Demolition contractors and their hire fleets have to clear buildings in which people should not work: unsafe floors, dust, contaminated stores. Part of that job is to fetch heavy wooden crates from among the rubble and set them down level on a pallet or stack. They need a tracked, cable-powered remote demolition machine of the 1.6 t class, with a long arm and a gripper that takes a crate by its sides and can turn it upright. The operator stands behind a wall, often without a direct view.

The machine goes from site to site, so the hirer's own mechanic must be able to change arm pins and hoses there with hand tools. It works in dust, falling rubble and spray.

The maker is a mid-sized builder of site machinery. It has machining, welding, plate work, painting and assembly, and can call on foundries, forges, moulders, extruders, plastics formers, electronics firms and the usual catalogue suppliers.

| Target or limit | Value |
|---|---|
| Volume | 150 a year |
| Payload | 60 kg |
| Reach, slewing centre to crate's middle | 4.4 m or more, all round, without tipping |
| Crates | 200 to 450 mm wide, about 600 long, gripped near one end |
| Doorway to pass | 900 mm wide |
| Mass with gripper, empty | 1,900 kg at most |
| Travel | 2 km/h; 20° ramp |
| Supply | 400 V three-phase, 63 A five-pin IEC 60309; 24 kW drive |
| Air temperature | up to 40 °C, full shift |
| Stopping | from the machine and the operator's control; a lost link also stops it |
| Works cost | €70,000 |
| Tooling, whole machine | €30,000 |

**Design reasoning**

**A long arm on a narrow machine**

The doorway and the reach pull against each other, so I start there. At full stretch I expect the arm, gripper and load to weigh about 490 kg, with a moment of some 1.44 t·m about the slewing centre. If the machine stood on tracks as wide as the door allows, it would tip about a line 0.45 m out. The arm side would have 1.44 − 0.49 × 0.45 = 1.22 t·m, and the other 1,280 kg only 0.58. It falls over. Moving the tracks apart on site would need sliding frames in the grit and still gives little. So I use four folding outriggers, with the feet 843 mm ahead of and behind the centre and about 900 mm to each side. The count is then 1.03 t·m against 1.08, and the power unit's place behind the centre adds about 0.07. That makes 1.1 at full stretch and about 1.3 at 4.4 m.

That also settles where the power unit goes. The lower frame is only 130 mm deep and the motor is 312 mm across, so the motor can't lie there anyway. On the turret, motor and pump put 166 kg at 482 mm behind the slewing axis. Only the oil for tracks and outriggers and a lead for 24 V and CAN then have to pass the slewing joint, through a bought rotary union.

With the boom over one corner, that foot bears roughly 11.5 kN. The leg's 70 mm cylinder gives 66 kN on a 120 mm lever, and the foot is 672 mm out: 66 × 120 / 672 = 11.8 kN. There is no spare for lifting in that pose, but the machine is raised with the boom drawn in, and a valve on the cylinder holds the leg afterwards. Its oil then stands at 16.7 MPa of the 18 allowed; the peak as the arm swings and stops has to be worked out, and a wider cylinder fitted if it is higher.

**Lifting 60 kg at nearly five metres**

A telescopic boom would be compact, but its slides would run in concrete dust and every tool hose would have to pay out with it. I choose three hinged parts of 820, 1,415 and 938 mm. With the shoulder 515 mm out and the first boom at its lowest, 30°, the crate's middle lies 4.91 m from the centre with everything beyond it level. At pallet height it is still about 4.7 m.

The shoulder then has to hold about 11.6 kN·m. An electric joint for that needs a reducer much heavier than the 28 kg of a cylinder, so the arm is hydraulic. The first cylinder, 100 mm bore, pulls 88 kN after losses on a lever of 167 mm at full stretch: 14.7 kN·m. The others follow the same way:

- Second boom: needs 8.6 kN·m; 90 kN on 129 mm, its shortest lever, gives 11.6.
- Third boom: needs 3.8; its cylinder gives 6.6.
- Tilt: needs 1.4; gives 3 through a four-bar, which buys 150° of swing from one short cylinder.
- Rotator: a crate held 200 mm off centre asks 118 N·m; the worm drive gives 600 and holds by itself. It turns 180° either way, which brings a crate upright.
- Slewing: a 400 cm³ motor through 70:16 teeth gives 3.1 kN·m, which brings the stretched arm to 36°/s in little more than a second.

For travel, each track motor gives 900 N·m on a sprocket of 126 mm pitch radius, so both pull 14.3 kN. A 20° ramp asks 16.8 kN × sin 20° = 5.7 kN, or 6.2 with the counterweight named below, plus rolling drag.

A 45 cm³ pump at 1,470 rpm delivers 66 l/min. At 18 MPa that is 20 kW of oil, which suits the 24 kW motor.

**Holding a crate by its sides**

Plain pivoting jaws of 585 mm would turn their pads by 12° between a 200 and a 450 mm crate, and bite on an edge. Jaws sliding on rails would clog. I make each jaw a parallelogram, so its pad stays flat from 153 to 530 mm of opening. One 50 mm cylinder on the centre line moves both jaws. On a 200 mm crate, the worst case in the brief, its 31 kN becomes 2.2 kN a pad. At a friction of 0.4 that holds 1.7 kN against the crate's 0.59.

Drooping is harder. The crate's middle lies about 220 mm ahead of the patch the pads touch, so each pad must resist some 66 N·m of twist. Smooth plate over that patch gives about 45. The pads therefore carry small milled studs, 2.2 mm square and 1.5 high, that sink into the wood. They are stainless, since paint would not last there.

**Plates, pins and the tooling limit**

At 150 machines a year and €30,000 of tooling, press tools and forging dies are out. Frames, booms, legs and links are mostly S355 plate from 3 to 25 mm, laser-cut, folded where that saves a seam, and welded. The slewing ring's seats are milled after welding, as a ring on a warped seat would bind.

The first boom's plates are 12.7 mm because of the horn that carries the lift cylinder. At the cylinder's full 141 kN the horn's root sees about 210 MPa nominal (141 kN × 115 mm on two plates 135 mm deep). I expect some 290 at the corner, against a yield of 355. Its fatigue life under push and pull must be calculated before release.

Two hood tops, 1,225 mm long, are vacuum-formed from 4 mm ASA; an injection mould of that size would spend the whole tooling sum. The front corners of the turret are ductile iron sand castings, since they need a 36 mm foot for threads, a thin wall above it and a round corner in one piece.

The main pins are 42CrMo4, hardened and ground, 40 mm in the booms, 30 in the legs, 20 in the gripper, mostly in greased bronze bushes. A press-fitted pin can't be changed on site. Most of mine have a cone at each end, and a cap and screw drive a slit sleeve onto it, which locks the pin in its fork. The cap can follow by 3 mm, which takes up 1.3 mm of worn or loose hole. A spanner or hex key undoes it.

Cylinders, motors, pump, valve bank, slewing ring, union, rotator, track belts and switchgear are bought: at this volume I can't make them for the price.

**Oil, current and sight**

Boom cylinder hoses have 12.7 mm bore, so 42 l/min run at 5.5 m/s. From the third boom's cylinder on, they climb the booms' sides through welded guides. The tilt hoses part at unions on the second boom, so each half is changed alone. From couplings beside them, the tool's hoses hang in free loops to the rotator.

The supply enters over an arm at the hood's rear, which keeps the cable off the folded feet. The roof's stop button and the radio's stop contacts, which also act when the link is lost, both open a two-channel safety relay, which drops the motor's contactor and the valve bank's coils. A camera on the third boom and one on the hood serve the operator behind the wall.

**Putting it together**

Weldments are machined, painted and bushed first. Then come track wheels and belts; outriggers, built as pairs and bolted to the frame on dowels; slewing ring, turret and union; booms from the base out; gripper; power unit, tank and cabinet; and last hoses, panels and hoods. The union comes out downward through a belly hatch, with the turret in place.

**Against the brief**

- Volume: not shown. Nothing needs press tools or an injection mould, but the hours for three machines a week have to be added up.
- Payload 60 kg: met by every joint's torque above; the pads' hold against drooping is to be tested.
- Reach: met, 4.91 m level and about 4.7 m at pallet height. Tipping: to be tested; the margin of 1.1 at full stretch is thin. Before release the turret must get a 150 kg counterweight 0.6 m behind the centre, which adds 0.15 × (0.84 + 0.6) = 0.22 t·m and so gives 1.37 against 1.03, or 1.3; its room to slew past the folded feet has to be worked out.
- Crates: met, 153 to 530 mm; the studs' hold on a 600 mm crate is to be tested.
- Doorway: met, about 790 mm over camera, screw heads and folded feet.
- Mass: to be weighed; I estimate 1,710 kg, or 1,860 with the counterweight, which leaves only 40 kg for my errors, the stiffening of the front hatch and a guard for the tool hoses.
- Travel: met, 2.5 km/h and 14.3 kN; steadiness on the ramp to be tested.
- Supply: met, 400 V, 63 A inlet, 24 kW.
- Heat: to be tested; the cooler sheds 0.17 kW/K, so 6.8 kW with oil 40 K over the air. The oil's heat over a shift is still to be calculated, and how far the motor warms that air first.
- Stopping: met in the circuit; to be proved on the machine.
- Pins and hoses on site: met in layout; times to be tested.
- Dust, rubble and spray: to be tested. Wheels, slewing ring and cabinet are sealed, but the cooler can clog.
- Works cost and tooling: not costed, which must be done before release. Cut plate, bought hydraulics and formed hoods serve them.

Some weak spots stay open. The rotator's worm drive hangs 99 mm below the crate's underside and the pads 20 mm, so a crate goes level onto a pallet or stack only with its gripped end over the edge, and nose first onto a bare floor. The pads' lower edge must rise by at least 20 mm, so that the gripped end can stand on the pallet too. The tool hoses hang where rubble can catch them, and need a guard or a closer path. The frame's front hatch weakens it in twist: I estimate 280 MPa at its corners with the boom over one foot. Slewing to the other front foot reverses the twist, so before release the opening must be stiffened against fatigue. The model as it stands has none of these changes yet, nor the counterweight. And there are no joint sensors, so accuracy is the operator's; if trials show that two cameras aren't enough to set a crate level, the hitch needs a tilt sensor.

design.py (build123d, millimetres) builds the pieces and their assembly, and ends with product, the parts list, where each made piece names the folder of its shop programs. Part 1 of 6:

FILE: design.py
"""Tracked, cable-powered demolition robot of the 1.6 t class, with a rotator and a parallel crate gripper."""

import math
from collections import defaultdict
from functools import cache

from build123d import *


# Stock plate
T3, T5, T6, T8, T10, T13, T16, T19, T25 = 3.04, 4.76, 6.35, 7.94, 9.53, 12.7, 15.88, 19.05, 25.4


def lobe(centre, radius):
    """An outline passes round this circle. Its other entries are corners: (x, y) or (x, y, fillet)."""
    return (*centre, radius, "lobe")


def polar(radius, angle, about=(0, 0)):
    return (about[0] + radius * math.cos(math.radians(angle)), about[1] + radius * math.sin(math.radians(angle)))


def ring(diameter, count, first=0, about=(0, 0)):
    return [polar(diameter / 2, first + 360 * k / count, about) for k in range(count)]


def grid(xs, ys):
    return [(x, y) for x in xs for y in ys]


def both(half):
    """A symmetric outline from its +x half, which runs upward."""
    return [*half, *[(-p[0], *p[1:]) for p in reversed(half)]]


def both_y(half):
    """A symmetric outline from its -y half, which runs toward +x."""
    return [*half, *[(p[0], -p[1], *p[2:]) for p in reversed(half)]]


# ---- Pose and ranges, degrees
SLEW, ARM1_ANGLE, ARM2_ANGLE, ARM3_ANGLE, TOOL_ANGLE, ROLL, JAW_ANGLE = -36.8, 124, 6, -64, -3, 2, 10
ARM1_RANGE = (30, 140)  # from the horizontal
ARM2_RANGE = (-140, -30)  # from the first boom
ARM3_RANGE = (-100, 23)  # from the second boom
TILT_RANGE = (-86, 64)  # from the third boom
LEG_RANGE = (-6, 103)  # from the working stance
JAW_RANGE = (3, 22)  # from straight ahead

# ---- Pins, bushes and bosses
CLEAR = {3: 3.4, 4: 4.5, 5: 5.5, 6: 6.6, 8: 9, 10: 11, 12: 13.5, 16: 17.5}
RUN, SPACER_PLAY, WELD_PLAY, RELIEF = 0.07, 0.5, 0.3, 2.7
BOOM_PIN, LEG_PIN, SLIDER_PIN, JAW_PIN, COVER_PIN = 40, 30, 25, 20, 16
CAPS = {BOOM_PIN: (60, 10, 12), LEG_PIN: (42, 6, 10), SLIDER_PIN: (58, 14, 10), JAW_PIN: (28, 4, 8), COVER_PIN: (28, 4, 8)}  # diameter, height, screw
LUG = {BOOM_PIN: 40.08, LEG_PIN: 30.16, SLIDER_PIN: 25.4, JAW_PIN: 20.24, COVER_PIN: 16.27}  # stock inch drills; welded forks are drilled in line
BUSHES = {BOOM_PIN: (48, 40, 62, 4, 0.08), LEG_PIN: (36, 30, 48, 4, 0.08), JAW_PIN: (25, 24, 32, 2, 0.06)}  # seat, length, flange diameter and thickness, interference
EXPANDERS, TAPER, SLEEVE_EDGE = {BOOM_PIN: 14, LEG_PIN: 12, JAW_PIN: 10}, 12, 0.4  # length of a pin's cones, and their angle
SLEEVE_PROUD = 3  # so far each cap can follow its sleeve, which takes up 1.3 of diameter
BASE_PIN_SUNK, BASE_CAP = 6.5, 29.5  # the leg folds over its cylinder's base pin, whose caps enter the bore
BOOM_BOSS, LINK_BOSS, LEG_BOSS, JAW_BOSS = (75, 122), (64, 41), (53, 105.3), 36  # diameter, length
BOOM_COLLAR, RAM_COLLAR, LEG_COLLAR, BASE_COLLAR, JAW_COLLAR = 84, 72, 70, 56, 42
JAW_COLLAR_BORE = 30  # the gripper's pin caps lie sunk in their collars
COVER_TUBE, POST = (25.4, 16.5), 19.05

# ---- Tracks: x runs rearward, y up, z across
TRACK_X, HUB_Y, HUB_Z = 290, 612, 190
BELT_WIDTH, BELT_PITCH, BELT_LINKS, TEETH = 200, 72, 44, 11
WHEELBASE = (BELT_LINKS - TEETH) * BELT_PITCH / 2  # with a new belt
IDLER_Y = HUB_Y - WHEELBASE
BELT_INNER, BELT_OUTER, BELT_LUG, BELT_HORN = 122, 142, 18, 22
ROLLER_R = 54
ROLLERS = [(400 - 230 * k, HUB_Z - BELT_INNER + ROLLER_R) for k in range(4)]
TRACK_GAP, TRACK_TOP, TRACK_END, TRACK_FRONT, SKIRT_Z, NOSE_Y = 67, 277, 465, -430, 134, -650  # half the inside width
WHEELS = {"Roller": (124, 20, 47, 14, 25.4, 28), "Idler": (104, 30, 72, 19, 38.1, 40)}  # hub length; bore, outside and width of its 6204 or 6306; axle collar; seal track
BEARING_FIT, SEAL, SEAL_ROOM = (0.01, 0.02), 7, 9  # on k6, in N7; DIN 3760 seals, and how deep the bearings lie behind them
IDLER_HUB, IDLER_SPIGOT = 94, (22, 9)  # the axle's ends lie in the jaws of the fork
FORK_GAP, FORK_BACK, FORK_CHAMFER, FORK_Z = TRACK_GAP - 1.5 - T10, IDLER_Y + 134, 28, (150, 255)
WHEEL_GAP = {"Roller": TRACK_GAP, "Idler": FORK_GAP}
IDLER_TRAVEL, IDLER_GUIDE = (-32, 45), (30, 15)  # take-up, and the way back for the belt to come off; the sleeve that slides in the slot
TENSIONER_Z, TENSION_WALL, TENSIONER_BOLTS = 222, 20, grid((-32, 32), (0,))
HATCH_AT, HATCH_BOLT = (94, 221), 40
DRIVE_SPIGOT, DRIVE_FLANGE, DRIVE_BOLTS = 140, 190, ring(165, 6)
SCALLOPS = [p for x, z in reversed(ROLLERS) for p in ((x - 82, SKIRT_Z, 22), lobe((x, z), 45), (x + 82, SKIRT_Z, 22))][:-1]
TRACK_NOSE = [(TRACK_FRONT, 240, 10), (NOSE_Y, 235, 35), (NOSE_Y, 145, 35), (TRACK_FRONT, SKIRT_Z)]

# ---- Lower frame
FRAME_HALF, FRAME_LENGTH, FRAME_Z, FRAME_TOP = 180, 1250, 275, 405
FRAME_MID = (FRAME_Z + FRAME_TOP) / 2
BEAM_Y, BEAM = 300, (101.6, 50.8, T6)
MOTOR_SHELF, MOTOR_RIB, MOTOR_RIB_WIDTH = 375, [(BEAM_Y + BEAM[0] / 2 + 5.9, 252), (545, 104), (635, 104)], 55  # they box each track motor's seat: the shelf to the frame's side above it, the rib from the cross beam under it
NECK, NECK_BOLTS, HOSE_WAY = (177.8, 101.6, T10), grid((-135, 135), (-35, 35)), (120, 60)
NECK_DOWELS, DOWEL, DOWEL_SEAT, DOWEL_SLIP = grid((-135, 135), (0,)), (20, 35), 19.98, 20.03  # they carry an outrigger pair's twist of 10.4 kN m; both plates are reamed in one jig
BELLY_Y, BELLY, BELLY_BOLTS = -30, (280, 400), grid((-125, 125), (-180, -60, 60, 180))  # the union goes in and out by this hatch
WEEP, WEEP_HOLES = 12, grid((-100, 100), (0,))  # they drain the gear's grease room, and the frame under it
MANIFOLD_AT, MANIFOLD, MANIFOLD_BOLTS = (124, -488), (80, 208, 62), grid((0,), (-92, 92))  # it stands on the floor beside its own hatch, with all ports toward it
MANIFOLD_ROWS, MANIFOLD_PITCH = (15, 47), 34
VALVE_HATCH_AT, VALVE_HATCH, VALVE_HATCH_BOLTS = (-30, MANIFOLD_AT[1]), (200, 216), grid((-113, 113), (-90, 90))
VALVE_HATCH_CORNER = 70  # the front outriggers' twist runs round this opening
FRAME_BEND, DIAPHRAGM_Y, GUSSETS = 25, 232, (-75, 0, 75)
MOTOR_HOSE_Y, SHELF_WIDTH = 470, TRACK_X - TRACK_GAP - T13 - FRAME_HALF

# ---- Outriggers: x runs outward, y up, z across
LEG_Y, LEG_HALF, BRACKET_GAP = 843, 63.5, 41
NECK_LENGTH = LEG_Y - BRACKET_GAP - T10 - FRAME_LENGTH / 2 - T19 - T16
LEG_PIVOT, FOOT_PIN, LEG_RAM_BASE, COVER_HINGE = (225, 315), (897, 127), (165, 476), (43, 497)
LEG_SLOPE, LEG_BACK, LEG_CHAMFER, LEG_OPEN, LEG_TIP = -30, 60, 20, -480, 950
RIDGE = 17  # half the flat along the back of a leg or its cover
LEG_FRAME = Pos(*FOOT_PIN) * Rot(0, 0, LEG_SLOPE)
PAD_T, SOLE_WIDTH, PAD_SLEEVE = 20, 130, (16, 26, 2)  # the sleeve's shank, flange and its thickness
SOLE_Z = PAD_T + T6
SOLE = [(790, 64), (838, SOLE_Z), (958, SOLE_Z), (1000, 74)]
SOLE_BOLT_IN, SOLE_BOLT_Z = 20, 38
LEG_BELLY = ((290, 240), (830, 88))
LEG_GAP, LEG_BEND, LEG_BELLY_ROOT, LEG_BELLY_IN = LEG_HALF - T6, 15, (245, 260), 2  # the belly runs up under the pivot, where it ties both walls together
EYE_START, EYE_LENGTH, EYE_WINDOW, EYE_BAR = 420, 180, (70, 64), (95, 125)  # the lashing eye closes the belly's lower end, under the hook mark
LIFT_MARK = (815, 155)
BRACKET = both([lobe(LEG_PIVOT, 38), lobe(LEG_RAM_BASE, 36), lobe(COVER_HINGE, 24)])
BRACKET_ROOF, BRACKET_FLOOR, BRACKET_WINDOW = both([(203, 338), (135, 383)]), (196, 288), 74  # they close the bracket to a box from boss to boss
BRACKET_HATCH_Z, BRACKET_HATCH, BRACKET_HATCH_BOLT = 355, (190, 90), 73
COVER_GAP, COVER_CHAMFER, COVER_START, COVER_PEAK, COVER_REST = 65, 18, (84, 538), (303, 543), -455

# ---- Slew joint
SEAT_D, SEAT_BORE, SEAT_HOLDS = 456, 240, ring(272, 4, 45)  # the outer ring's nuts pass round the seat; four holes are for the fixture
RING_HEIGHT, RING_RACE, RING_D = 42, 440, 524
RECESS, PILOT_PLAY = 2, 0.1  # each ring lies in a recess that is milled after welding, and is centred by its rim
SEAT_RECESS, DECK_RECESS = (336, RING_RACE + PILOT_PLAY), (RING_RACE - 4, RING_D + PILOT_PLAY)
RING_Z = FRAME_TOP + T19 - RECESS
INNER_BOLTS, OUTER_BOLTS = ring(400, 16, 11.25), ring(486, 16, 11.25)
RING_STEP, RING_STUD = 12, (15, 65)  # the outer ring hangs on DIN 939 studs in the deck; slewing brings each nut in turn over a track, where a torque wrench reaches it
RACE_NIPPLES, RACE_Z, GEAR_NIPPLE, KEY_HOLE = (0, 180), 26, polar(168, 232), polar(200, 221)  # a key reaches each inner bolt in turn through the plugged hole in the deck
MODULE, RING_TEETH, PINION_TEETH, SHIFT, PINION_FACE, BACKLASH = 5, 70, 16, 0.3, 36, 0.5
PINION_HUB, PINION_LENGTH, PINION_CAP = 64, 42, (54, 7)  # the cap lies sunk in the pinion
PINION_AT, PINION_TOP = (-MODULE * (RING_TEETH - PINION_TEETH) / 2, 0), RING_Z + RING_HEIGHT - PINION_FACE + PINION_LENGTH
SLEW_SPLINE, SLEW_JOURNAL, SLEW_SHAFT_END = (8, 42, 48, 8), 60, PINION_CAP[1] + 0.5 - PINION_LENGTH  # ISO 14 spline 8 x 42 x 48
SLEW_MOTOR_SPIGOT, SLEW_MOTOR_BOLTS = 101.6, grid((0,), (-73, 73))  # SAE J744 B flange
UNION_D, UNION_BOLTS, UNION_SPOOL, UNION_HEAD = 110, ring(136, 4, 45), 100, 60  # the head is so wide across its flats
UNION_Z, UNION_FLANGE, UNION_BODY = FRAME_TOP - T8, (160, 12), (-97, 63)  # its flange is screwed under the frame's top, and all above it passes down through the frame
UNION_FLATS, UNION_TOP = (520, 627), 665
UNION_PORT, UNION_ROWS = 20, (544, 576, 608)  # its ports stand 40 by 32 apart
UNION_LEAK_Z, UNION_TRACK_Z, UNION_LEG_Z = 314, (340, 366), 345
DECK_RIM, UNION_SEAL, SEAL_STRETCH = (128, UNION_SPOOL + 4), 9, 1.5  # a raised rim and a V-ring on the spool keep water and grit out of the gear's grease room
DRIVER_X, DRIVER_PLAY, DRIVER_PACKER = 90, 1, (32, 88)
DRIVER_BOLTS = grid((DRIVER_X,), (-28, 28))

# ---- Turret: x runs forward, y to the left, z up
DECK_Z = 480
DECK_TOP = DECK_Z + T19
RING_TOP = DECK_Z + RECESS - RING_Z
HOOD_HALF, HOOD_FRONT, HOOD_REAR, HOOD_CORNER, HOOD_SEAM, HOOD_TOP, SLOT_HALF = 390, 545, -680, 110, 930, 1135, 160
SILL = HOOD_HALF - T3 - T6
BUMPER_TOP, BUMPER_END, BUMPER_WALL, BUMPER_FOOT, BUMPER_LIP = 722, 310, 11, 36, 85
BUMPER_BOLTS = [(345, HOOD_HALF - 65), polar(HOOD_CORNER - 65, 45, (HOOD_FRONT - HOOD_CORNER, HOOD_HALF - HOOD_CORNER)), (HOOD_FRONT - 65, 205)]
DECK = both_y([(HOOD_REAR + T6, -SILL, HOOD_CORNER - T3 - T6), (BUMPER_END - 5, -SILL), (BUMPER_END - 5, 46 - HOOD_HALF), (HOOD_FRONT - 46, 46 - HOOD_HALF, HOOD_CORNER - 46)])
RIB = [(-185, DECK_TOP), (225, DECK_TOP), (225, 656, 10), (-50, 656, 30), (-185, 530, 10)]
REAR_END, BULKHEAD_X, BAY_TOP = -500, -290, 900
HOSE_WINDOW, HOSE_WINDOW_AT = (290, 380, 20), (265, 712)
BAND_Z, WINDOW_Z, WINDOW_POST, WINDOW_END = 725, 772, 184, 425
PANEL_SCREWS = [(-400, 562), (200, 562), (-515, 700), (-515, 880)]
GUARD_SCREW = (176, 408, 850)
CAP_WALL, CAP_ROUND, CAP_GAP = 4, 26, 1
CAP_CROWN = [(20, HOOD_TOP), (330, 1088), (HOOD_FRONT + 8, HOOD_SEAM - 12)]  # where the flat top ends, where the nose begins and ends
CARRIERS, CARRIER_WIDTH = [(-205, 250), (-30, 250)], 60
HOOD_LEAN, HOOD_TABS, TAB_WIDTH, TAB_SCREW_Z, TAB_HOLE = 54, (-542, 408), 30, 982, 8  # how far the side of a hood top leans in
LAMP_AT, LAMP_BACK, LAMP_BOLTS = (243, 852), 470, grid((-30, 30), (0,))
BRIDGE_HALF, BRIDGE_LAP, GRILLE_LAP, BRIDGE_SCREW, LAP = 156, 912, 792, 110, 17
BRIDGE = [(HOOD_REAR + T6 + T5, GRILLE_LAP - LAP), (HOOD_REAR + T6 + T5, HOOD_TOP - T5), (-410, HOOD_TOP - T5), (BULKHEAD_X + T5, 975), (BULKHEAD_X + T5, BRIDGE_LAP - LAP)]
COOLER, COOLER_Z, COOLER_BOLTS = (300, 63), 966, grid((-137, 137), (-125, 125))  # side and depth of its core
COOLER_PORT_Z, FAN, FAN_Z, FAN_DEPTH = 880, 254, 980, 140
STOP_AT, RESET_AT, ANTENNA_AT = (-450, -112), (-450, -56), (-502, -112)
SWITCH_AT, SWITCH, SWITCH_BOLTS = (-474, 100), (100, 112, 130), grid((-32, 32), (-42, 42))
INLET_LENGTH, INLET_SCREWS = 290, grid((-45, 45), (-45, 45))  # IEC 60309, 63 A
ARM_ROOT, ARM_KNEE, ARM_TIP, ARM_Z, ARM_HALF = (-660, -540), -760, -1050, (1180, 1215), 34  # the cable arm passes 32 over the folded feet
CLAMP_X, CLAMP_HALF, CLAMP_BORE, CLAMP_SCREWS, SUPPLY_CABLE = -1025, 21, 32, grid((0,), (-20, 20)), 24  # DIN 3015 group 4
CABLE_SLEEVE, BRIDGE_STUD, EARTH_LUG = 120, (-474, 10), (30, 1.5)  # the stud's seat is masked from the paint

# ---- Power unit, tank, valves and cabinet
MOTOR_X, MOTOR_FACE, MOTOR_LENGTH, MOTOR_D, MOUNT_HEIGHT, SHAFT_HEIGHT = -482, 170, 505, 312, 30, 160
MOTOR_FEET, TERMINAL_BOX = grid((-127, 127), (-108, -362)), ((-110, 20), (100, 216), (-170, -40))  # IEC 60072 frame 160L
PUMP_SPIGOT, PUMP_BOLTS, PUMP_LENGTH = 101.6, grid((-73, 73), (0,)), 190  # SAE J744 B flange, on the motor's end shield
PUMP_SPLINE, PUMP_STUB = (15, 22.2, 25.4, 2.5), 46  # SAE B-B, in the motor's hollow shaft; its flanks are straight
TANK_X, TANK_Y = (-270, 265), (-374, -170)
TANK_BOLTS = grid((TANK_X[0] - 18, TANK_X[1] + 18), (-300, -215))
FILTER_AT, FILTER_BOLTS, FILLER_AT, SENSOR_AT, LEAK_AT = (150, -282), ring(100, 2, 90), (56, -228), (210, -225), (210, -320)
LID_AT, LID, LID_RIM, LID_GASKET = (125, -272), (250, 184), 22, (2, 1.7)  # the gasket as cut and as squeezed
LID_SCREWS = grid((-114, -38, 38, 114), (-81, 81)) + grid((-114, 114), (0,))
BAFFLE_X, BAFFLE_TOP, STRAINER = -60, 770, (45, 150)
SUCTION_PORT, SUCTION_BORE, SUCTION_BOSS = (48, 22), 38, 64  # DIN 3852 port M48 x 2: the pump draws at 1 m/s
PORT_PLATE_TOP, TANK_PORT, SUCTION_AT, DRAIN_AT = BAY_TOP + 2 * T13 + LID_GASKET[1], 36, (-228, 542), (-258, 533)  # DIN 3852 ports M36 x 1.5
BRANCH_AT, BRANCH_PORTS, BRANCH_DROP = (DRAIN_AT[0], 850), (35, 62, 89), 32  # the motors' leak oil comes in over the oil level, past no cooler or filter
SUCTION_TURN, PUMP_PORT = (SUCTION_AT[0], 25), 160
VALVE_AT, VALVE_BOLTS, VALVE_SECTIONS = (300, 235), grid((-140, 140), (-40, 40)), 10
VALVE_PITCH, VALVE_PORT, VALVE_INLET = 38, (28, -54, 43), 50
VALVE_HEIGHT = VALVE_PORT[2] + VALVE_PITCH * (VALVE_SECTIONS - 0.5) + VALVE_INLET
CABINET_X, CABINET_Y, CABINET_WINDOW = (-280, 100), (170, 368), ((-267, 88), (533, 866))
GASKET, DOOR_GAP = (10, 4.5), 3  # the standoffs squeeze the foam by a third
EARTH_BAR, EARTH_SCREWS, DOOR_STUD = (-120, 330), grid((-48, 48), (0,)), (-120, 600)
CABINET_BOLTS = grid((-240, 60), (345,))
DOOR_SCREWS = grid((-250, -90, 70), (DECK_TOP + 14, BAY_TOP - 14))
GLANDS = [(225, 750), (275, 790), (325, 745)]  # across and up, in both end plates
DEVICES = {"Safety relay": (-252, 23, 100, 115), "Fuse block": (-227, 22, 110, 80), "Radio receiver": (-186, 55, 110, 40), "Isolator": (-131, 50, 90, 110), "Contactor": (-75, 55, 115, 130), "Soft starter": (-12, 55, 160, 165), "Power supply": (55, 62, 125, 130)}  # place, width, height, depth
DEVICE_Z = 630
BOARD, BOARD_AT, STANDOFF = (160, 100, 1.6), [(-185, 812), (-15, 812)], 12
BOARD_HOLES = grid((-75, 0, 75), (-45, 45))
SOCKETS = {"power": (56, 40), "link": (-56, 40), "inputs": (-22, 40), "stop": (74, 17), "valves": (26, -40), "lamp": (-60, -40)}

# ---- Booms: x runs along each, y across it in the plane of the boom, z to the right
SHOULDER, ARM1, ARM2, ARM3 = (515, 700), 820, 1415, 938
NARROW, FORK = 58, 65.5  # half the outside of the first and third boom, half the inside of what forks over them
RAM1_BASE, RAM1_HEAD = (245, 750), (917, 118)
RAM2_BASE, RAM2_HEAD = (20, -150), (245, -30)
RAM3_BASE, RAM3_HEAD = (589, -120), (143, -176)
RAM4_BASE, RAM4_HEAD = (15, 160), (240, 64)
LINK_PIVOT, SIDE_LINK, PUSH_LINK, HITCH_PIN = (820, 10), 293, 208, (85, 205)
CHEEK = [(130, DECK_TOP), (495, DECK_TOP), lobe(SHOULDER, 65), (390, 760, 200), lobe(RAM1_BASE, 55)]
ARM1_SIDE = [lobe((0, 0), 62), lobe(RAM2_BASE, 48), (67, -128, 25), (210, -62, 200), lobe((ARM1, 0), 62), lobe(RAM1_HEAD, 46), (775, 62, 200)]
LIFTING_EYE, SHACKLE_HOLE = (49, 70), 22  # in both plates behind the shield, for 3.25 t shackles; they stand over the centre of mass with the first boom at 110 degrees and the other two at -100
ARM2_SIDE = [lobe((0, 0), 58), lobe(RAM2_HEAD, 46), (430, -72, 250), lobe(RAM3_BASE, 48), (780, -58, 250), lobe((ARM2, 0), 58), (84, 58, 15), lobe(LIFTING_EYE, 27)]
ARM3_SIDE = [lobe((0, 0), 58), lobe(RAM3_HEAD, 46), (330, -52, 220), lobe((ARM3, 0), 50), lobe(LINK_PIVOT, 48), (160, 58, 110), lobe(RAM4_BASE, 42)]
SIDE_LINK_SHAPE = [lobe((0, 0), 42), (150, 22, 200), lobe((SIDE_LINK, 0), 42), lobe(RAM4_HEAD, 42), (100, 128, 160)]
ARM1_GAP, ARM1_WEB, ARM1_WEBS = NARROW - T13, 840, [(50, 54 - T8), (0, -54)]  # both webs run on past the elbow boss, so that the horn stands on a closed box
ARM2_TOP, ARM2_BOTTOM, ARM3_WEB, ARM3_WEB_SHIFT = (75, 1320), (380, 1200), (120, 770), 122
ARM2_GAP, ARM2_RAMP, ARM2_BEND = 50 - T8, 40, 18  # half the box's inside height; both ends of its bottom turn up to the top at this angle and radius, and close it
ARM1_GUIDE, ARM2_GUIDE, HEEL_GUIDE, GUIDE_SLOT = 400, 420, (190, 12), (48, 70)
ROOF_X, ROOF_Y, ROOF_WIDTH, ROOF_DROP = (930, 1230), 64, 90, 172
ROOF_BOLTS, COUPLINGS = grid((965, 1190), (5,)), [(4, 0), (-40, 0), (-84, 0)]
FITTED, ROOF_PASS = {1: COUPLINGS[2:], -1: COUPLINGS}, (38, 23)  # one coupling on the right and three on the left
TILT_PASS, THIN_PASS, BULKHEAD_UNION = ROOF_PASS, (ROOF_PASS[0], -ROOF_PASS[1]), (30, 38)  # over them the tilt and leak oil hoses part at bulkhead unions, which reach so far back and forward
GROMMET = (18, 22.5, 28, 2)  # for the camera's lead and its plug: bore, groove, flange and its thickness
SHIELD, SHIELD_X, SHIELD_BOLTS = (290, 85), 95, grid((135,), (-32, 32))
RAM2_GUARD, RAM2_GUARD_PADS = (-70, 430, 100, 58), (80, 370)  # from, to, half width, height over the cylinder's axis
RAM3_GUARD, RAM3_GUARD_SCREWS = (-380, -46, 56, 67), grid((-60,), (-16, 16))
TOP_GUARD, TOP_GUARD_SCREWS = (4, 485, 77.5, 46), [(24, 0)]
ROD_GUARD = (-522, -52, 85.8, 50.5)
CAMERA_AT, CAMERA_OUT, CAMERA_D, CAMERA_BOLTS = (256, 38), 350, 76, (-30, -62)
CAMERA_RISE, CAMERA_TILT, HOOD_CAMERA = 14, 22, (5, -228)
HITCH_GAP, HITCH_FACE, TOOL_AXIS = 100, 135, 92
HITCH_OUTLINE = both([(HITCH_GAP + T19 + 8, -128, 12), (HITCH_GAP + T19 + 8, 132, 6), (74, 132, 6), (46, 110, 10)])  # two ears stand beside the push link
HITCH_SIDE = [lobe((0, 0), 48), (HITCH_FACE, -30), (HITCH_FACE, HITCH_PIN[1]), lobe(HITCH_PIN, 48)]
BALL_VALVE_AT, BALL_VALVE, BALL_VALVE_SCREWS = (-52, 47), (48, 44, 30), grid((-16, 16), (-8,))  # on the left plate, so far from the hitch's face and over the tool's axis

# ---- Rotator and gripper: x runs forward, y to the left, z up from the rotator's axis
ROTATOR_D, ROTATOR_CASE, ROTATOR_LENGTH, ROTATOR_BOLTS, OUTPUT_BOLTS = 220, 70, 109, ring(170, 6, 30), grid((-55, 55), (-35, 35))
GRIP_BACK, GRIP_GAP, JAW_HALF = -133, 62.5, 60
OUTER_PIVOT, INNER_OFFSET, JAW_LINK, DRIVE_PIN, DRIVE_LINK = (0, 125), (33, -45), 585, 102, 233
INNER_PIVOT = (OUTER_PIVOT[0] + INNER_OFFSET[0], OUTER_PIVOT[1] + INNER_OFFSET[1])
NOSE_X, NOSE_HALF, POSTS = 322, 28, grid((138,), (-40, 40))
HOUSING = both_y([(GRIP_BACK, -135), (-95, -162, 15), (42, -160, 15), (130, -58, 10), (272, -58, 10), (NOSE_X, -NOSE_HALF)])
JAW_WEB, JAW_FLANGE, ROOT_BOSS = 38, 26, 2 * (JAW_HALF - T8)  # the boss between the flanges is reamed in line with them
INNER_BAR = both_y([(0, -22), (190, -22, 40), (240, -40, 40), (370, -40, 40), (JAW_LINK - JAW_BOSS, -22)])
HOLDER_HALF, HOLDER_BOSS, TIP_BOSS, PAD_FACE, PAD_X, PAD_Z = 46, 99, 68, 79, (19, 192), (-94, 56)
STUD_PITCH, STUD, STUD_HEIGHT = 30, 2.2, 1.5  # some 45 studs meet the crate, at 12 MPa: twice what pine bears
PAD_SCREWS = grid((1.5 * STUD_PITCH, 4.5 * STUD_PITCH), (-STUD_PITCH / 2, STUD_PITCH / 2))
DRIVE_LAYER, DRIVE_STEP, DRIVE_TUBE, GRIP_EYE = 38.8, 13.2, 30, 44
GRIP_COVER = [(-125, 124), (-80, 124), (116, 54)]  # its side in plan
GRIP_COVER_TOP, GRIP_COVER_KNEE, GRIP_COVER_LIP = 154, -40, 100
COVER_FOOT_EDGE = [(120, 67), (41, 158, 15), (-95, 160, 15), (-125, 138)]  # its feet follow the housing's edge
COVER_FOOT, GRIP_VALVE_BOLTS = 16, grid((-75,), (-52, 52))
GRIP_RAM_BOLTS, GRIP_HOSE_X = grid((0,), (-43, 43)), 16
CRATE_X, CRATE_Z, CRATE_BOARD = (622, 1215), (-74, 76), 20

# ---- Cylinders at 18 MPa: bore, outside, rod, pin, width of base and rod eye, free rod when shut
RAMS = {
    "Leg": (70, 80, 40, LEG_PIN, 2 * (BRACKET_GAP - T10) - 1, 2 * LEG_GAP - 2, 125),
    "First": (100, 112, 45, BOOM_PIN, 2 * FORK - 1, 2 * ARM1_GAP - 1, 115),
    "Second": (80, 92, 45, BOOM_PIN, 2 * ARM1_GAP - 1, 2 * FORK - 1, 60),
    "Third": (80, 92, 45, BOOM_PIN, 2 * FORK - 1, 96, 80),
    "Tilt": (70, 80, 40, BOOM_PIN, 96, 2 * (FORK + T13 - LINK_BOSS[1] - BUSHES[BOOM_PIN][3]) - 1, 40),
}
EYE_NIPPLES = {"Leg": (150, -120), "First": (180, 0), "Second": (180, -90), "Third": (-135, -60), "Tilt": (180, None)}  # their angles on base and rod eye
PISTON, GRIP_RAM = 32, (50, 60, 25, 190)  # gripper: bore, outside, rod, length


# ---- Linkages, worked out in their planes
def frame(at, angle=0):
    return Pos(*at) * Rot(0, 0, angle)


def point(where, at):
    p = (where * Pos(*at)).position
    return (p.X, p.Y)


def heading(a, b):
    return math.degrees(math.atan2(b[1] - a[1], b[0] - a[0]))


def toward(a, b):
    return frame(a, heading(a, b))


def knee(a, to_a, b, to_b):
    """Where two links from a and b meet, left of the line from a to b."""
    d = math.dist(a, b)
    return polar(to_a, heading(a, b) + math.degrees(math.acos((to_a**2 + d**2 - to_b**2) / (2 * to_a * d))), a)


def side_link(tilt):
    """The side links on the third boom, with the hitch at that angle."""
    return toward(LINK_PIVOT, knee(LINK_PIVOT, SIDE_LINK, point(frame((ARM3, 0), tilt), HITCH_PIN), PUSH_LINK))


def slider(angle):
    """Where the gripper's slider pin stands, with the jaws at that angle."""
    x, y = polar(DRIVE_PIN, angle, OUTER_PIVOT)
    return x + math.sqrt(DRIVE_LINK**2 - y**2)


def ram_length(name, angle):
    """From pin to pin, with its joint at that angle."""
    if name == "Leg":
        return math.dist(LEG_RAM_BASE, point(frame(LEG_PIVOT, angle) * Pos(-LEG_PIVOT[0], -LEG_PIVOT[1]), FOOT_PIN))
    if name == "Tilt":
        return math.dist(RAM4_BASE, point(side_link(angle), RAM4_HEAD))
    base, pivot, head = {"First": (RAM1_BASE, SHOULDER, RAM1_HEAD), "Second": (RAM2_BASE, (ARM1, 0), RAM2_HEAD), "Third": (RAM3_BASE, (ARM2, 0), RAM3_HEAD)}[name]
    return math.dist(base, point(frame(pivot, angle), head))


RANGES = {"Leg": LEG_RANGE, "First": ARM1_RANGE, "Second": ARM2_RANGE, "Third": ARM3_RANGE, "Tilt": TILT_RANGE}
POSE = {"Leg": 0, "First": ARM1_ANGLE, "Second": ARM2_ANGLE - ARM1_ANGLE, "Third": ARM3_ANGLE - ARM2_ANGLE, "Tilt": TOOL_ANGLE - ARM3_ANGLE}
STROKES = {name: sorted(ram_length(name, a) for a in ends) for name, ends in RANGES.items()}  # shut and open
SLIDER_TRAVEL = (slider(JAW_RANGE[1]), slider(JAW_RANGE[0]))
COVER_TIP = point(LEG_FRAME, (COVER_REST, LEG_BACK + 0.1))
GRIP_COVER_FEET = [point(toward(*GRIP_COVER[k : k + 2]), (along, COVER_FOOT)) for k, along in ((0, 28), (1, 175))]
CRATE_HALF = polar(JAW_LINK, JAW_ANGLE, OUTER_PIVOT)[1] - PAD_FACE


# ---- Sketches and features that many pieces share
def path(corners, closed):
    """Lines and arcs through corners and, counter-clockwise, round lobes."""
    count = len(corners)
    centres = [Vector(c[0], c[1]) for c in corners]
    radii = [c[2] if len(c) == 4 else 0 for c in corners]
    runs = []
    for k in range(count if closed else count - 1):
        j = (k + 1) % count
        gap = centres[j] - centres[k]
        along = gap.normalized().rotate(Axis.Z, -math.degrees(math.asin((radii[j] - radii[k]) / gap.length)))
        out = Vector(along.Y, -along.X)
        runs.append([centres[k] + out * radii[k], centres[j] + out * radii[j], along])
    arcs = {}
    for k in range(0 if closed else 1, len(runs)):
        before, after = runs[k - 1], runs[k]
        if len(corners[k]) == 3:
            back = corners[k][2] * math.tan(math.radians(before[2].get_angle(after[2])) / 2)
            before[1], after[0] = before[1] - before[2] * back, after[0] + after[2] * back
        if len(corners[k]) > 2:
            arcs[k] = Edge.make_tangent_arc(before[1], before[2], after[0])
    return Wire([e for k, (a, b, _) in enumerate(runs) for e in (arcs.get(k), Edge.make_line(a, b)) if e])


def outline(corners):
    face = Face(path(corners, True))
    return face if face.normal_at().Z > 0 else -face


def beside(points, offset):
    """The polyline that runs so far to the right of this one."""
    ways = [(Vector(*b) - Vector(*a)).normalized() for a, b in zip(points, points[1:])]
    rights = [Vector(w.Y, -w.X) for w in (ways[0], *ways, ways[-1])]
    moved = [Vector(*p) + (m + n) * (offset / (1 + m.dot(n))) for p, m, n in zip(points, rights, rights[1:])]
    return [(p.X, p.Y) for p in moved]


def prism(corners, start, end, plane=Plane.XY):
    return Solid.extrude(plane.offset(start) * outline(corners), plane.z_dir * (end - start))


def folded(plane, section, radius, start, end, thickness, keep=None, drop=()):
    """Bent sheet: its inside follows the section from start to end and is trimmed to keep, less drop; the edges stay square, as cut in the flat."""
    line = path([section[0], *[(*p, radius) for p in section[1:-1]], section[-1]], False)
    faces = [Face.extrude(e, plane.z_dir * (end - start)) for e in (plane.offset(start) * line).edges()]
    for tool in ([keep] if keep else []):
        faces = [f for face in faces for cut in [face.intersect(tool)] if cut for f in cut.faces()]
    for tool in drop:
        faces = [f for face in faces for f in face.cut(tool).faces()]
    inside = Shell(faces)
    bend = inside.faces().filter_by(GeomType.CYLINDER)[0]
    spot, axis = bend.position_at(0.5, 0.5), bend.axis_of_rotation
    radial = spot - axis.position - axis.direction * (spot - axis.position).dot(axis.direction)
    return Solid.thicken(inside, math.copysign(thickness, bend.normal_at(spot).dot(radial)))


def holes(diameter, spots):
    """Round holes in the sketch at hand."""
    with Locations(*spots):
        Circle(diameter / 2, mode=Mode.SUBTRACT)


def slots(length, width, spots, angle=0):
    with Locations(*spots):
        SlotOverall(length, width, rotation=angle, mode=Mode.SUBTRACT)


def rounds(plane, diameter, spots, start, end, mode=Mode.ADD):
    """Cylinders on the part at hand, along the plane's normal from start to end."""
    add([Solid.make_cylinder(diameter / 2, abs(end - start), Plane(plane.from_local_coords((x, y, min(start, end))), plane.x_dir, plane.z_dir)) for x, y in spots], mode=mode)


def drill(plane, diameter, spots, start, end):
    rounds(plane, diameter, spots, start, end, Mode.SUBTRACT)


def block(xs, ys, zs, radius=0, along=Axis.Z, mode=Mode.ADD):
    """A box on the part at hand, with its edges along one axis rounded."""
    box = Solid.make_box(xs[1] - xs[0], ys[1] - ys[0], zs[1] - zs[0], Plane((xs[0], ys[0], zs[0])))
    add(box.fillet(radius, box.edges().filter_by(along)) if radius else box, mode=mode)


def turned(profile, axis=Axis.Z):
    """Revolves (radius, length) corners about z or x into the part at hand."""
    face = Plane.XZ * outline(profile) if axis == Axis.Z else outline([(z, r, *rest) for r, z, *rest in profile])
    add(Solid.revolve(face, 360, axis))


def tapped_end(screw, z, way, depth):
    """Profile corners of a tapped hole that enters at z, from its mouth to the drill's point."""
    core = TAP_DRILL[screw] / 2
    floor = z + way * (depth + 4 * PITCH[screw])
    return [(screw / 2 + 0.3, z), (screw / 2, z + way * 0.3), (screw / 2, z + way * depth), (core, z + way * depth), (core, floor), (0, floor + way * core / math.tan(math.radians(59)))]


def teeth(count, root, tip, thicker):
    """An involute wheel of 20 degrees with a tooth on +x; thicker is added to each tooth at the pitch circle."""
    pitch = MODULE * count / 2
    base = pitch * math.cos(math.radians(20))
    involute = lambda r: math.tan(a := math.acos(min(base / r, 1))) - a
    half = lambda r: math.degrees((math.pi * MODULE / 2 + thicker) / (2 * pitch) + involute(pitch) - involute(r))
    low = max(root, base)
    radii = [low + (tip - low) * (k / 4) ** 1.5 for k in range(5)]
    edges = []
    for k in range(count):
        mid, step = 360 * k / count, 360 / count
        rise, fall = [polar(r, mid - half(r)) for r in radii], [polar(r, mid + half(r)) for r in reversed(radii)]
        feet = polar(root, mid - half(root)), polar(root, mid + half(root))
        edges += [Edge.make_spline(rise), Edge.make_three_point_arc(rise[-1], polar(tip, mid), fall[0]), Edge.make_spline(fall)]
        edges += [Edge.make_line(feet[0], rise[0]), Edge.make_line(fall[-1], feet[1])] if root < base else []
        edges.append(Edge.make_three_point_arc(feet[1], polar(root, mid + step / 2), polar(root, mid + step - half(root))))
    return Face(Wire(edges))


def spline(sizes, play=0):
    """Corners of a straight-sided spline of so many teeth, minor and major diameter and tooth width, less its play."""
    count, minor, major, width = sizes
    flank = [((d - play) / 2, math.degrees(math.asin((width - play) / (d - play)))) for d in (minor, major)]
    tooth = [(r, -a) for r, a in flank] + flank[::-1]
    return [polar(r, a + 360 * k / count) for k in range(count) for r, a in tooth]


PITCH = {3: 0.5, 4: 0.7, 5: 0.8, 6: 1, 8: 1.25, 10: 1.5, 12: 1.75, 16: 2}
TAP_DRILL = {4: 3.3, 5: 4.2, 6: 5, 8: 6.8, 10: 8.5, 12: 10.2, 16: 14}
ORIGIN = [(0, 0)]
ACROSS = Plane((0, 0, 0), (1, 0, 0), (0, 1, 0))  # x stays, the normal is +y, its second axis -z


# ---- Standard parts
@cache
def make_bolt(d, length):
    across, head = {6: (10, 4), 8: (13, 5.3), 10: (16, 6.4), 12: (18, 7.5), 16: (24, 10)}[d]
    with BuildPart() as part:
        with BuildSketch():
            RegularPolygon(across / 2, 6, major_radius=False)
        extrude(amount=head)
        rounds(Plane.XY, d, ORIGIN, -length, 0)
    return part.part


def key_socket(across, top, depth):
    add(prism(ring(across / math.cos(math.pi / 6), 6), top - depth, top), mode=Mode.SUBTRACT)


@cache
def make_cap_screw(d, length):
    head, key = {4: (7, 3), 6: (10, 5), 8: (13, 6), 10: (16, 8), 12: (18, 10)}[d]
    with BuildPart() as part:
        turned([(0, -length), (d / 2, -length), (d / 2, 0), (head / 2, 0), (head / 2, 0.9 * d), (head / 2 - 0.1 * d, d), (0, d)])
        key_socket(key, d, 0.55 * d)
    return part.part


@cache
def make_button_screw(d, length):
    head, key = {3: (5.7, 2), 6: (10.5, 4), 8: (14, 5), 10: (17.5, 6)}[d]
    with BuildPart() as part:
        turned([(0, -length), (d / 2, -length), (d / 2, 0), (head / 2, 0), (head / 2, 0.1 * d), (0.7 * d, 0.38 * d, 0.6 * d), (0.38 * d, 0.55 * d), (0, 0.55 * d)])
        key_socket(key, 0.55 * d, 0.35 * d)
    return part.part


@cache
def make_sunk_screw(d, length):
    with BuildPart() as part:
        turned([(0, -length), (d / 2, -length), (d / 2, -0.62 * d), (1.12 * d, 0), (0, 0)])
        key_socket({6: 4, 10: 6}[d], 0, 0.4 * d)
    return part.part


@cache
def make_set_screw(d, length):
    with BuildPart() as part:
        rounds(Plane.XY, d, ORIGIN, -length, 0)
        key_socket(d / 2, 0, 0.6 * d)
    return part.part


@cache
def make_dowel(d, length, chamfer):
    """A dowel or a stud, which stands on z = 0."""
    r = d / 2
    with BuildPart() as part:
        turned([(0, 0), (r - chamfer, 0), (r, chamfer), (r, length - chamfer), (r - chamfer, length), (0, length)])
    return part.part


@cache
def make_nut():
    with BuildPart() as part:
        with BuildSketch():
            RegularPolygon(9, 6, major_radius=False)
            holes(12, ORIGIN)
        extrude(amount=10.8)
    return part.part


@cache
def make_lock_nut(d):
    across, hexagon, high = {6: (10, 5.2, 7), 8: (13, 6.8, 9.2), 10: (16, 8.4, 11.4)}[d]
    with BuildPart() as part:
        with BuildSketch():
            RegularPolygon(across / 2, 6, major_radius=False)
        extrude(amount=hexagon)
        rounds(Plane.XY, across - 0.8, ORIGIN, hexagon, high)
        drill(Plane.XY, d, ORIGIN, 0, high)
    return part.part


@cache
def make_panel_nut():
    with BuildPart() as part:
        with BuildSketch():
            RegularPolygon(15, 6, major_radius=False)
            holes(22, ORIGIN)
        extrude(amount=7)
    return part.part


@cache
def make_clinch_nut():
    with BuildPart() as part:
        turned([(2, -0.9), (2.7, -0.9), (2.7, 0), (3.95, 0), (3.95, 2), (2, 2)])
    return part.part


@cache
def make_earth_stud():
    with BuildPart() as part:
        turned([(0, 0), (3, 0), (3, 15.4), (2.4, 16), (0, 16)])
    return part.part


@cache
def make_earth_lug():
    """Lies on z = 0, with its barrel toward +x."""
    reach, thick = EARTH_LUG
    with BuildPart() as part:
        with BuildSketch():
            add(outline([lobe((0, 0), 6.5), (reach - 10, -3), (reach - 10, 3)]))
            holes(6.4, ORIGIN)
        extrude(amount=thick)
        rounds(Plane.YZ, 7, [(0, 4)], reach - 16, reach)
    return part.part


@cache
def make_washer():
    with BuildPart() as part:
        turned([(3.2, 0), (9, 0), (9, 1.6), (3.2, 1.6)])
    return part.part


@cache
def make_bearing_ring(wheel, outer):
    _, bore, outside, width, *_ = WHEELS[wheel]
    race = (bore + 0.32 * (outside - bore)) / 2
    a, b = (race + 0.05, outside / 2) if outer else (bore / 2, race)
    with BuildPart() as part:
        turned([(a, 0, 1), (b, 0, 1), (b, width, 1), (a, width, 1)])
    return part.part


@cache
def make_grease_nipple():
    with BuildPart() as part:
        turned([(0, -4.5), (3, -4.5), (3, 0), (2.5, 0), (2.5, 7), (3.2, 8), (3.2, 10), (2, 11), (0, 11)])
        add(prism(ring(10.4, 6), 0, 4))
    return part.part


# ---- Pins, caps, bushes, bosses and collars
@cache
def make_headed_pin(d, length):
    """The ground ones are undercut at the head."""
    head, high, screw = CAPS[d]
    r, end = (d - RUN) / 2, length / 2
    neck = [(r, -end)] if d == COVER_PIN else [(r - 0.8, -end, 0.8), (r - 0.8, 1.2 - end), (r, RELIEF - end)]
    with BuildPart() as part:
        turned([(0, -end - high), (head / 2 - 1.5, -end - high), (head / 2, -end - high + 1.5), (head / 2, -end), *neck, (r, end - 1), (r - 1, end), *tapped_end(screw, end, -1, 2 * screw + 2)])
    return part.part


@cache
def make_pin(d, length):
    """Expanding pin: each end is a cone, onto which cap and screw drive a slit sleeve that locks it in that ear of its fork."""
    screw, end = CAPS[d][2], length / 2
    half = [((d - RUN) / 2, end - EXPANDERS[d]), (cone_radius(d, -1), end - 1), *tapped_end(screw, end - 1, -1, 2 * screw + 2)]
    with BuildPart() as part:
        turned([*[(r, -z) for r, z in reversed(half)], *half])
    return part.part


def cone_radius(d, z):
    """Of a pin's cone, so far outside its fork."""
    return (d - RUN) / 2 - (z + EXPANDERS[d]) * math.tan(math.radians(TAPER))


@cache
def make_expander_sleeve(d):
    """As tightened; the fork's face lies on z = 0."""
    r, start = LUG[d] / 2, SLEEVE_EDGE / math.tan(math.radians(TAPER)) - EXPANDERS[d]
    with BuildPart() as part:
        turned([(cone_radius(d, start), start), (r, start), (r, SLEEVE_PROUD), (cone_radius(d, SLEEVE_PROUD), SLEEVE_PROUD)])
        block((-d, 0), (-0.75, 0.75), (-d, d), mode=Mode.SUBTRACT)
    return part.part


@cache
def make_guard_pin():
    r, end = (BOOM_PIN - RUN) / 2, ROD_GUARD[2] - T5
    with BuildPart() as part:
        turned([*reversed(tapped_end(12, -end, 1, 26)), (r - 1, -end), (r, 1 - end), (r, end - 1), (r - 1, end), *tapped_end(12, end, -1, 26)])
    return part.part


@cache
def make_pin_cap(d):
    across, high, screw = CAPS[d]
    with BuildPart() as part:
        turned([(CLEAR[screw] / 2, 0), (across / 2 - 0.4, 0), (across / 2, 0.4), (across / 2, high - 1.5), (across / 2 - 1.5, high), (CLEAR[screw] / 2, high)])
    return part.part


@cache
def make_sunk_cap(across):
    _, high, screw = CAPS[LEG_PIN]
    with BuildPart() as part:
        turned([(5.5, 0), (across / 2 - 0.4, 0), (across / 2, 0.4), (across / 2, high), (across / 2 - 1, high + 1), (1.12 * screw, high + 1), (5.5, high + 6.5 - 1.12 * screw)])
    return part.part


@cache
def make_bush(d):
    """Flanged bush, bored larger by what it closes when pressed in; the flange takes the thrust"""
    seat, length, flange, lip, tight = BUSHES[d]
    r, b = (seat + tight) / 2, (d + tight) / 2
    with BuildPart() as part:
        turned([(b, -length), (r - 0.6, -length), (r, 0.6 - length), (r, 0), (flange / 2, 0), (flange / 2, lip - 0.4), (flange / 2 - 0.4, lip), (b + 0.6, lip), (b, lip - 0.6)])
    return part.part


@cache
def make_link_bush():
    """A cross hole on +x lets the grease through"""
    with BuildPart() as part:
        add(make_bush(BOOM_PIN))
        drill(Plane.YZ, 5, [(0, -LINK_BOSS[1] / 2)], 0, BOOM_PIN)
    return part.part


@cache
def make_sleeve(outside, bore, length):
    """A boss, spacer or hinge tube, with a lead-in at each end."""
    r, b, end = outside / 2, bore / 2, length / 2
    with BuildPart() as part:
        turned([(b + 0.6, -end), (r - 0.8, -end), (r, 0.8 - end), (r, end - 0.8), (r - 0.8, end), (b + 0.6, end), (b, end - 0.6), (b, 0.6 - end)])
    return part.part


@cache
def make_boss(pin, outside, length):
    """Takes a bush at each end, or a short one a single bush; a nipple on +x greases them."""
    with BuildPart() as part:
        add(make_sleeve(outside, BUSHES[pin][0], length))
        drill(Plane.YZ, 6, ORIGIN, 0, outside)
    return part.part


@cache
def make_ring(outside, bore, thickness):
    with BuildPart() as part:
        with BuildSketch():
            Circle(outside / 2)
            holes(bore, ORIGIN)
        extrude(amount=thickness)
    return part.part


def make_collar(outside, pin, thickness):
    return make_ring(outside, LUG[pin], thickness)


@cache
def make_strip(length, width, thickness):
    """A web, which runs along +x."""
    with BuildPart() as part:
        with BuildSketch():
            Rectangle(length, width, align=(Align.MIN, Align.CENTER))
        extrude(amount=thickness)
    return part.part


@cache
def make_box_tube(section, length):
    width, height, wall = section
    with BuildPart() as part:
        with BuildSketch():
            RectangleRounded(width, height, 2 * wall)
            RectangleRounded(width - 2 * wall, height - 2 * wall, wall, mode=Mode.SUBTRACT)
        extrude(amount=length / 2, both=True)
    return part.part


# ---- Cylinders, each along +x from its base pin
def bore_floor(name):
    """Two base eyes have a neck, which passes between the leg bracket's collars or the first boom's plates."""
    return {"Leg": 52, "Second": 58}.get(name, 44)


def eye_nipple(eye, angle):
    """The grease nipple that a bushed cylinder eye comes with."""
    add(Rot(0, 0, angle) * Plane.YZ.offset(eye / 2 - 1).location * make_grease_nipple())


@cache
def make_barrel(name):
    bore, outside, rod, pin, width, _, neck = RAMS[name]
    shut, opened = STROKES[name]
    r, floor, end = outside / 2, bore_floor(name), shut - neck
    gland = floor + PISTON + opened - shut
    side = -1 if name in ("Leg", "Third", "Tilt") else 1
    with BuildPart() as part:
        turned([(0, pin * 0.55), (pin * 0.55, pin * 0.55), (pin * 0.55, floor - 20), (r - 12, floor - 20), (r, floor - 6), (r, end - 8), (r - 8, end - 8), (r - 8, end), (rod / 2 + 0.05, end), (rod / 2 + 0.05, gland), (bore / 2, gland), (bore / 2, floor), (0, floor)], Axis.X)
        rounds(Plane.XY, 1.6 * pin, ORIGIN, -width / 2, width / 2)
        eye_nipple(1.6 * pin, EYE_NIPPLES[name][0])
        # load-holding valve, and the pipe from it to the rod side
        block((150, 230), sorted((side * (r - 4), side * (r + 24))), (-24, 24), 4, Axis.Y)
        block((gland - 14, gland + 10), sorted((side * (r - 4), side * (r + 16))), (-12, 12), 4, Axis.Y)
        rounds(Plane.YZ, 12, [(side * (r + 9), 0)], 230, gland - 14)
        if name == "Second":
            rounds(ACROSS, 28, grid(RAM2_GUARD_PADS, (0,)), -RAM2_GUARD[3], 4 - r)
            drill(ACROSS, 8, grid(RAM2_GUARD_PADS, (0,)), -RAM2_GUARD[3], 14 - RAM2_GUARD[3])
        if name == "Tilt":
            block((12, 36), (pin * 0.6, TOP_GUARD[3]), (-20, 20), 4, Axis.Y)
            drill(ACROSS, 8, TOP_GUARD_SCREWS, TOP_GUARD[3] - 16, TOP_GUARD[3])
        drill(Plane.XY, pin, ORIGIN, -width, width)
    return part.part

@cache
def make_rod(name):
    """With its eye at the origin and its piston toward -x."""
    bore, _, rod, pin, _, width, _ = RAMS[name]
    back = bore_floor(name) - STROKES[name][0]
    with BuildPart() as part:
        turned([(0, back), (bore / 2 - 0.05, back), (bore / 2 - 0.05, back + PISTON), (rod / 2, back + PISTON), (rod / 2, -pin * 0.55), (0, -pin * 0.55)], Axis.X)
        rounds(Plane.XY, 1.6 * pin, ORIGIN, -width / 2, width / 2)
        if name == "Third":
            add(prism([(-72, -RAM3_GUARD[3]), (-44, -RAM3_GUARD[3]), (-14, -24), (-30, -8), (-72, -44)], -28, 28))
            drill(ACROSS, 8, RAM3_GUARD_SCREWS, -RAM3_GUARD[3], 16 - RAM3_GUARD[3])
        drill(Plane.XY, pin, ORIGIN, -width, width)
        if name == "Tilt":
            drill(Plane.YZ, 10, ORIGIN, 0, pin)
        else:
            eye_nipple(1.6 * pin, EYE_NIPPLES[name][1])
    return part.part


# ---- Tracks
def belt_station(run):
    """A frame on the belt's inside, so far along its pitch line from the rear end: x along the belt, y outward."""
    radius = TEETH * BELT_PITCH / (2 * math.pi)
    quarter, straight = math.pi * radius / 2, WHEELBASE
    run = (run + quarter) % (BELT_LINKS * BELT_PITCH)
    lap, run = divmod(run, 2 * quarter + straight)
    turn = math.degrees(min(run, 2 * quarter) / radius) - 90
    return Rot(0, 0, 180 * lap) * Pos(WHEELBASE / 2 - max(run - 2 * quarter, 0), 0) * Rot(0, 0, turn - 90) * Pos(0, BELT_INNER)


@cache
def make_track_belt():
    body = BELT_OUTER - BELT_INNER
    tread = [(-24, body - 4), (24, body - 4), (15, body + BELT_LUG - 1), (-15, body + BELT_LUG - 1)]
    horn = [(-8, -BELT_HORN), (8, -BELT_HORN), (17, 3), (-17, 3)]
    cores = [belt_station((k + 0.5) * BELT_PITCH) for k in range(BELT_LINKS)]
    gaps = [belt_station(k * BELT_PITCH) for k in range(BELT_LINKS)]
    with BuildPart() as part:
        with BuildSketch():
            SlotCenterToCenter(WHEELBASE, 2 * BELT_OUTER)
            SlotCenterToCenter(WHEELBASE, 2 * BELT_INNER, mode=Mode.SUBTRACT)
        extrude(amount=BELT_WIDTH / 2, both=True)
        add([at * prism(tread, -BELT_WIDTH / 2, 14) for at in cores] + [at * prism(tread, 22, BELT_WIDTH / 2) for at in gaps])
        add([at * prism(horn, z, z + 18) for at in cores for z in (-34, 16)])
        add([at * prism([(-18, -6), (18, -6), (18, body + 2), (-18, body + 2)], -15, 15) for at in gaps], mode=Mode.SUBTRACT)
    return part.part


@cache
def make_sprocket():
    with BuildPart() as part:
        with BuildSketch():
            Circle(BELT_INNER)
            with PolarLocations(BELT_INNER - 4, TEETH):
                add(outline([(0, -17), (22, -7, 5), (22, 7, 5), (0, 17)]))
            holes(DRIVE_SPIGOT + 0.4, ORIGIN)
            holes(CLEAR[10], DRIVE_BOLTS)
        extrude(amount=T25 / 2, both=True)
    return part.part


@cache
def make_travel_motor():
    """The fixed part, with motor and brake; +z is outward."""
    with BuildPart() as part:
        turned([(0, -185), (52, -185), (58, -179), (58, -110), (DRIVE_SPIGOT / 2, -110), (DRIVE_SPIGOT / 2, -TRACK_GAP), (DRIVE_FLANGE / 2, -TRACK_GAP), (DRIVE_FLANGE / 2, -46), (72, -46), (72, -34), (50, -34), (50, 40), (0, 40)])
        block((-64, -40), (-26, 26), (-175, -120), 4, Axis.X)
        drill(Plane.XY, 10, DRIVE_BOLTS, -TRACK_GAP, -46)
    return part.part


@cache
def make_travel_hub():
    with BuildPart() as part:
        turned([(50.05, -33.5), (DRIVE_FLANGE / 2, -33.5), (DRIVE_FLANGE / 2, -T25 / 2), (DRIVE_SPIGOT / 2, -T25 / 2), (DRIVE_SPIGOT / 2, 72), (65, 78), (56, 78), (56, 75), (0, 75), (0, 40.5), (50.05, 40.5)])
        drill(Plane.XY, 10, DRIVE_BOLTS, -33.5, -T25 / 2)
        rounds(Plane.XY, 16, grid((0,), (-42, 42)), 75, 79)  # oil plugs
        block((-38, 38), (-14, 14), (75, 76.5), 3)  # rating plate
    return part.part


def track_side_holes():
    (front, rear), width = IDLER_TRAVEL, IDLER_GUIDE[0] + 0.6
    holes(CLEAR[10], ROLLERS)
    slots(rear - front + width, width, [((front + rear) / 2 + IDLER_Y, HUB_Z)])


@cache
def make_track_plate():
    with BuildPart() as part:
        with BuildSketch():
            add(outline([*TRACK_NOSE, *SCALLOPS, lobe((HUB_Y, HUB_Z), 104), (TRACK_END, TRACK_TOP + 15, 20), (TRACK_FRONT, TRACK_TOP + 15)]))
            track_side_holes()
            holes(DRIVE_SPIGOT + 0.4, [(HUB_Y, HUB_Z)])
            holes(CLEAR[10], [(HUB_Y + x, HUB_Z + y) for x, y in DRIVE_BOLTS])
        extrude(amount=T13)
    return part.part


@cache
def make_motor_rib():
    with BuildPart() as part:
        add(folded(Plane.XY, MOTOR_RIB, 25, 0, MOTOR_RIB_WIDTH, T10))
    return part.part


@cache
def make_track_skirt_left():
    side = [*TRACK_NOSE, *SCALLOPS, (TRACK_END, SKIRT_Z), (TRACK_END, 320), (TRACK_FRONT, 320)]
    x, y = HATCH_AT
    with BuildPart() as part:
        add(folded(Plane.YZ, [(60, TRACK_GAP), (TRACK_TOP, TRACK_GAP), (TRACK_TOP, -TRACK_GAP)], 18, -700, 500, T8, prism(side, -100, 100)))
        with BuildSketch(Plane.XY.offset(TRACK_GAP)):
            with Locations(*ROLLERS):
                Circle(CLEAR[10] / 2)
            with Locations((sum(IDLER_TRAVEL) / 2 + IDLER_Y, HUB_Z)):
                SlotCenterToCenter(IDLER_TRAVEL[1] - IDLER_TRAVEL[0], IDLER_GUIDE[0] + 0.6)
            with Locations((x, y - 8)):
                SlotOverall(48, 28)  # for the grease gun
            with Locations((x - HATCH_BOLT, y), (x + HATCH_BOLT, y)):
                Circle(4)
        extrude(amount=T8, mode=Mode.SUBTRACT)
    return part.part


@cache
def make_track_skirt_right():
    return mirror(make_track_skirt_left(), Plane.XY)


@cache
def make_track_hatch():
    with BuildPart() as part:
        with BuildSketch():
            SlotOverall(2 * HATCH_BOLT + 50, 56)
            holes(CLEAR[8], grid((-HATCH_BOLT, HATCH_BOLT), (0,)))
        extrude(amount=T3)
    return part.part


@cache
def make_tension_wall():
    with BuildPart() as part:
        with BuildSketch():
            add(outline(both([(TRACK_GAP, -36), (TRACK_GAP, TRACK_TOP - TENSIONER_Z - 20), (TRACK_GAP - 20, TRACK_TOP - TENSIONER_Z)])))
            holes(CLEAR[10], TENSIONER_BOLTS)
            holes(24, ORIGIN)
        extrude(amount=T13)
    return part.part


@cache
def make_tensioner():
    """Grease cylinder with its recoil spring, from the wall toward -x."""
    end = FORK_BACK + T10 - TENSION_WALL
    with BuildPart() as part:
        turned([(0, end), (20, end), (20, end + 60), (30, end + 60), (30, end + 164), (41, end + 164), (41, end + 176), *[(r, end + 180 + 24 * k + d) for k in range(10) for r, d in ((28, 0), (28, 4), (40, 9), (40, 19))], (28, -32), (42, -32), (42, 0), (9, 0), (9, 45), (4, 45), (4, 60), (0, 60)], Axis.X)
        drill(Plane.YZ, 16, ORIGIN, end, end + 34)
        drill(Plane.YZ, 10, grid((0,), (-32, 32)), -22, 0)
    return part.part


@cache
def make_idler_fork():
    low, high = FORK_Z
    side = [(FORK_BACK + 20, low), (FORK_BACK + 20, high), (FORK_BACK - 60, high, 20), lobe((IDLER_Y, HUB_Z), HUB_Z - low)]
    with BuildPart() as part:
        add(folded(ACROSS, [(-680, -FORK_GAP), (FORK_BACK - FORK_CHAMFER, -FORK_GAP), (FORK_BACK, FORK_CHAMFER - FORK_GAP), (FORK_BACK, FORK_GAP - FORK_CHAMFER), (FORK_BACK - FORK_CHAMFER, FORK_GAP), (-680, FORK_GAP)], 18, 100, 300, T10, prism(side, -100, 100)))
        with BuildSketch():
            with Locations((IDLER_Y - 30, HUB_Z)):
                SlotCenterToCenter(60, IDLER_SPIGOT[0] + 0.4)
        extrude(amount=100, both=True, mode=Mode.SUBTRACT)
        drill(Plane.YZ, CLEAR[16], [(TENSIONER_Z, 0)], FORK_BACK - 1, FORK_BACK + 20)
    return part.part


def bearing_seat(wheel):
    """How far from a wheel's middle its bearings stand on the shoulders of hub and axle."""
    length, _, _, width, *_ = WHEELS[wheel]
    return length / 2 - SEAL_ROOM - width


def bearing_bore(wheel):
    """Profile corners of a wheel's bore, from +z to -z, with the seat of a bearing and its seal at each end."""
    length, _, outside, *_ = WHEELS[wheel]
    r, end = (outside - BEARING_FIT[1]) / 2, length / 2
    half = [(r + 0.8, end), (r, end - 0.8), (r, bearing_seat(wheel)), (outside / 2 - 4.5, bearing_seat(wheel))]
    return [*half, *[(a, -z) for a, z in reversed(half)]]


def spacer_length(wheel):
    return WHEEL_GAP[wheel] - WHEELS[wheel][0] / 2 + SEAL_ROOM


@cache
def make_wheel_spacer(wheel):
    """Holds a bearing's inner ring against the axle's collar; the seal runs on it."""
    _, bore, *_, track = WHEELS[wheel]
    return make_sleeve(track, bore + RUN, spacer_length(wheel))


@cache
def make_wheel_seal(wheel):
    _, _, outside, _, _, track = WHEELS[wheel]
    lip = track / 2
    with BuildPart() as part:
        turned([(lip + 1, 0), (outside / 2, 0), (outside / 2, SEAL), (lip + 1, SEAL), (lip, SEAL - 1), (lip + 1, SEAL / 2), (lip, 1)])
    return part.part


@cache
def make_roller():
    end = WHEELS["Roller"][0] / 2
    half = [(30, 37), (ROLLER_R, 37), (ROLLER_R, end - 2), (ROLLER_R - 2, end)]
    with BuildPart() as part:
        turned([*[(r, -z) for r, z in reversed(half)], *half, *bearing_bore("Roller")])
    return part.part


@cache
def make_idler_hub():
    r, end = IDLER_HUB / 2, WHEELS["Idler"][0] / 2
    with BuildPart() as part:
        turned([(r - 1.5, -end), (r, 1.5 - end), (r, end - 1.5), (r - 1.5, end), *bearing_bore("Idler")])
    return part.part
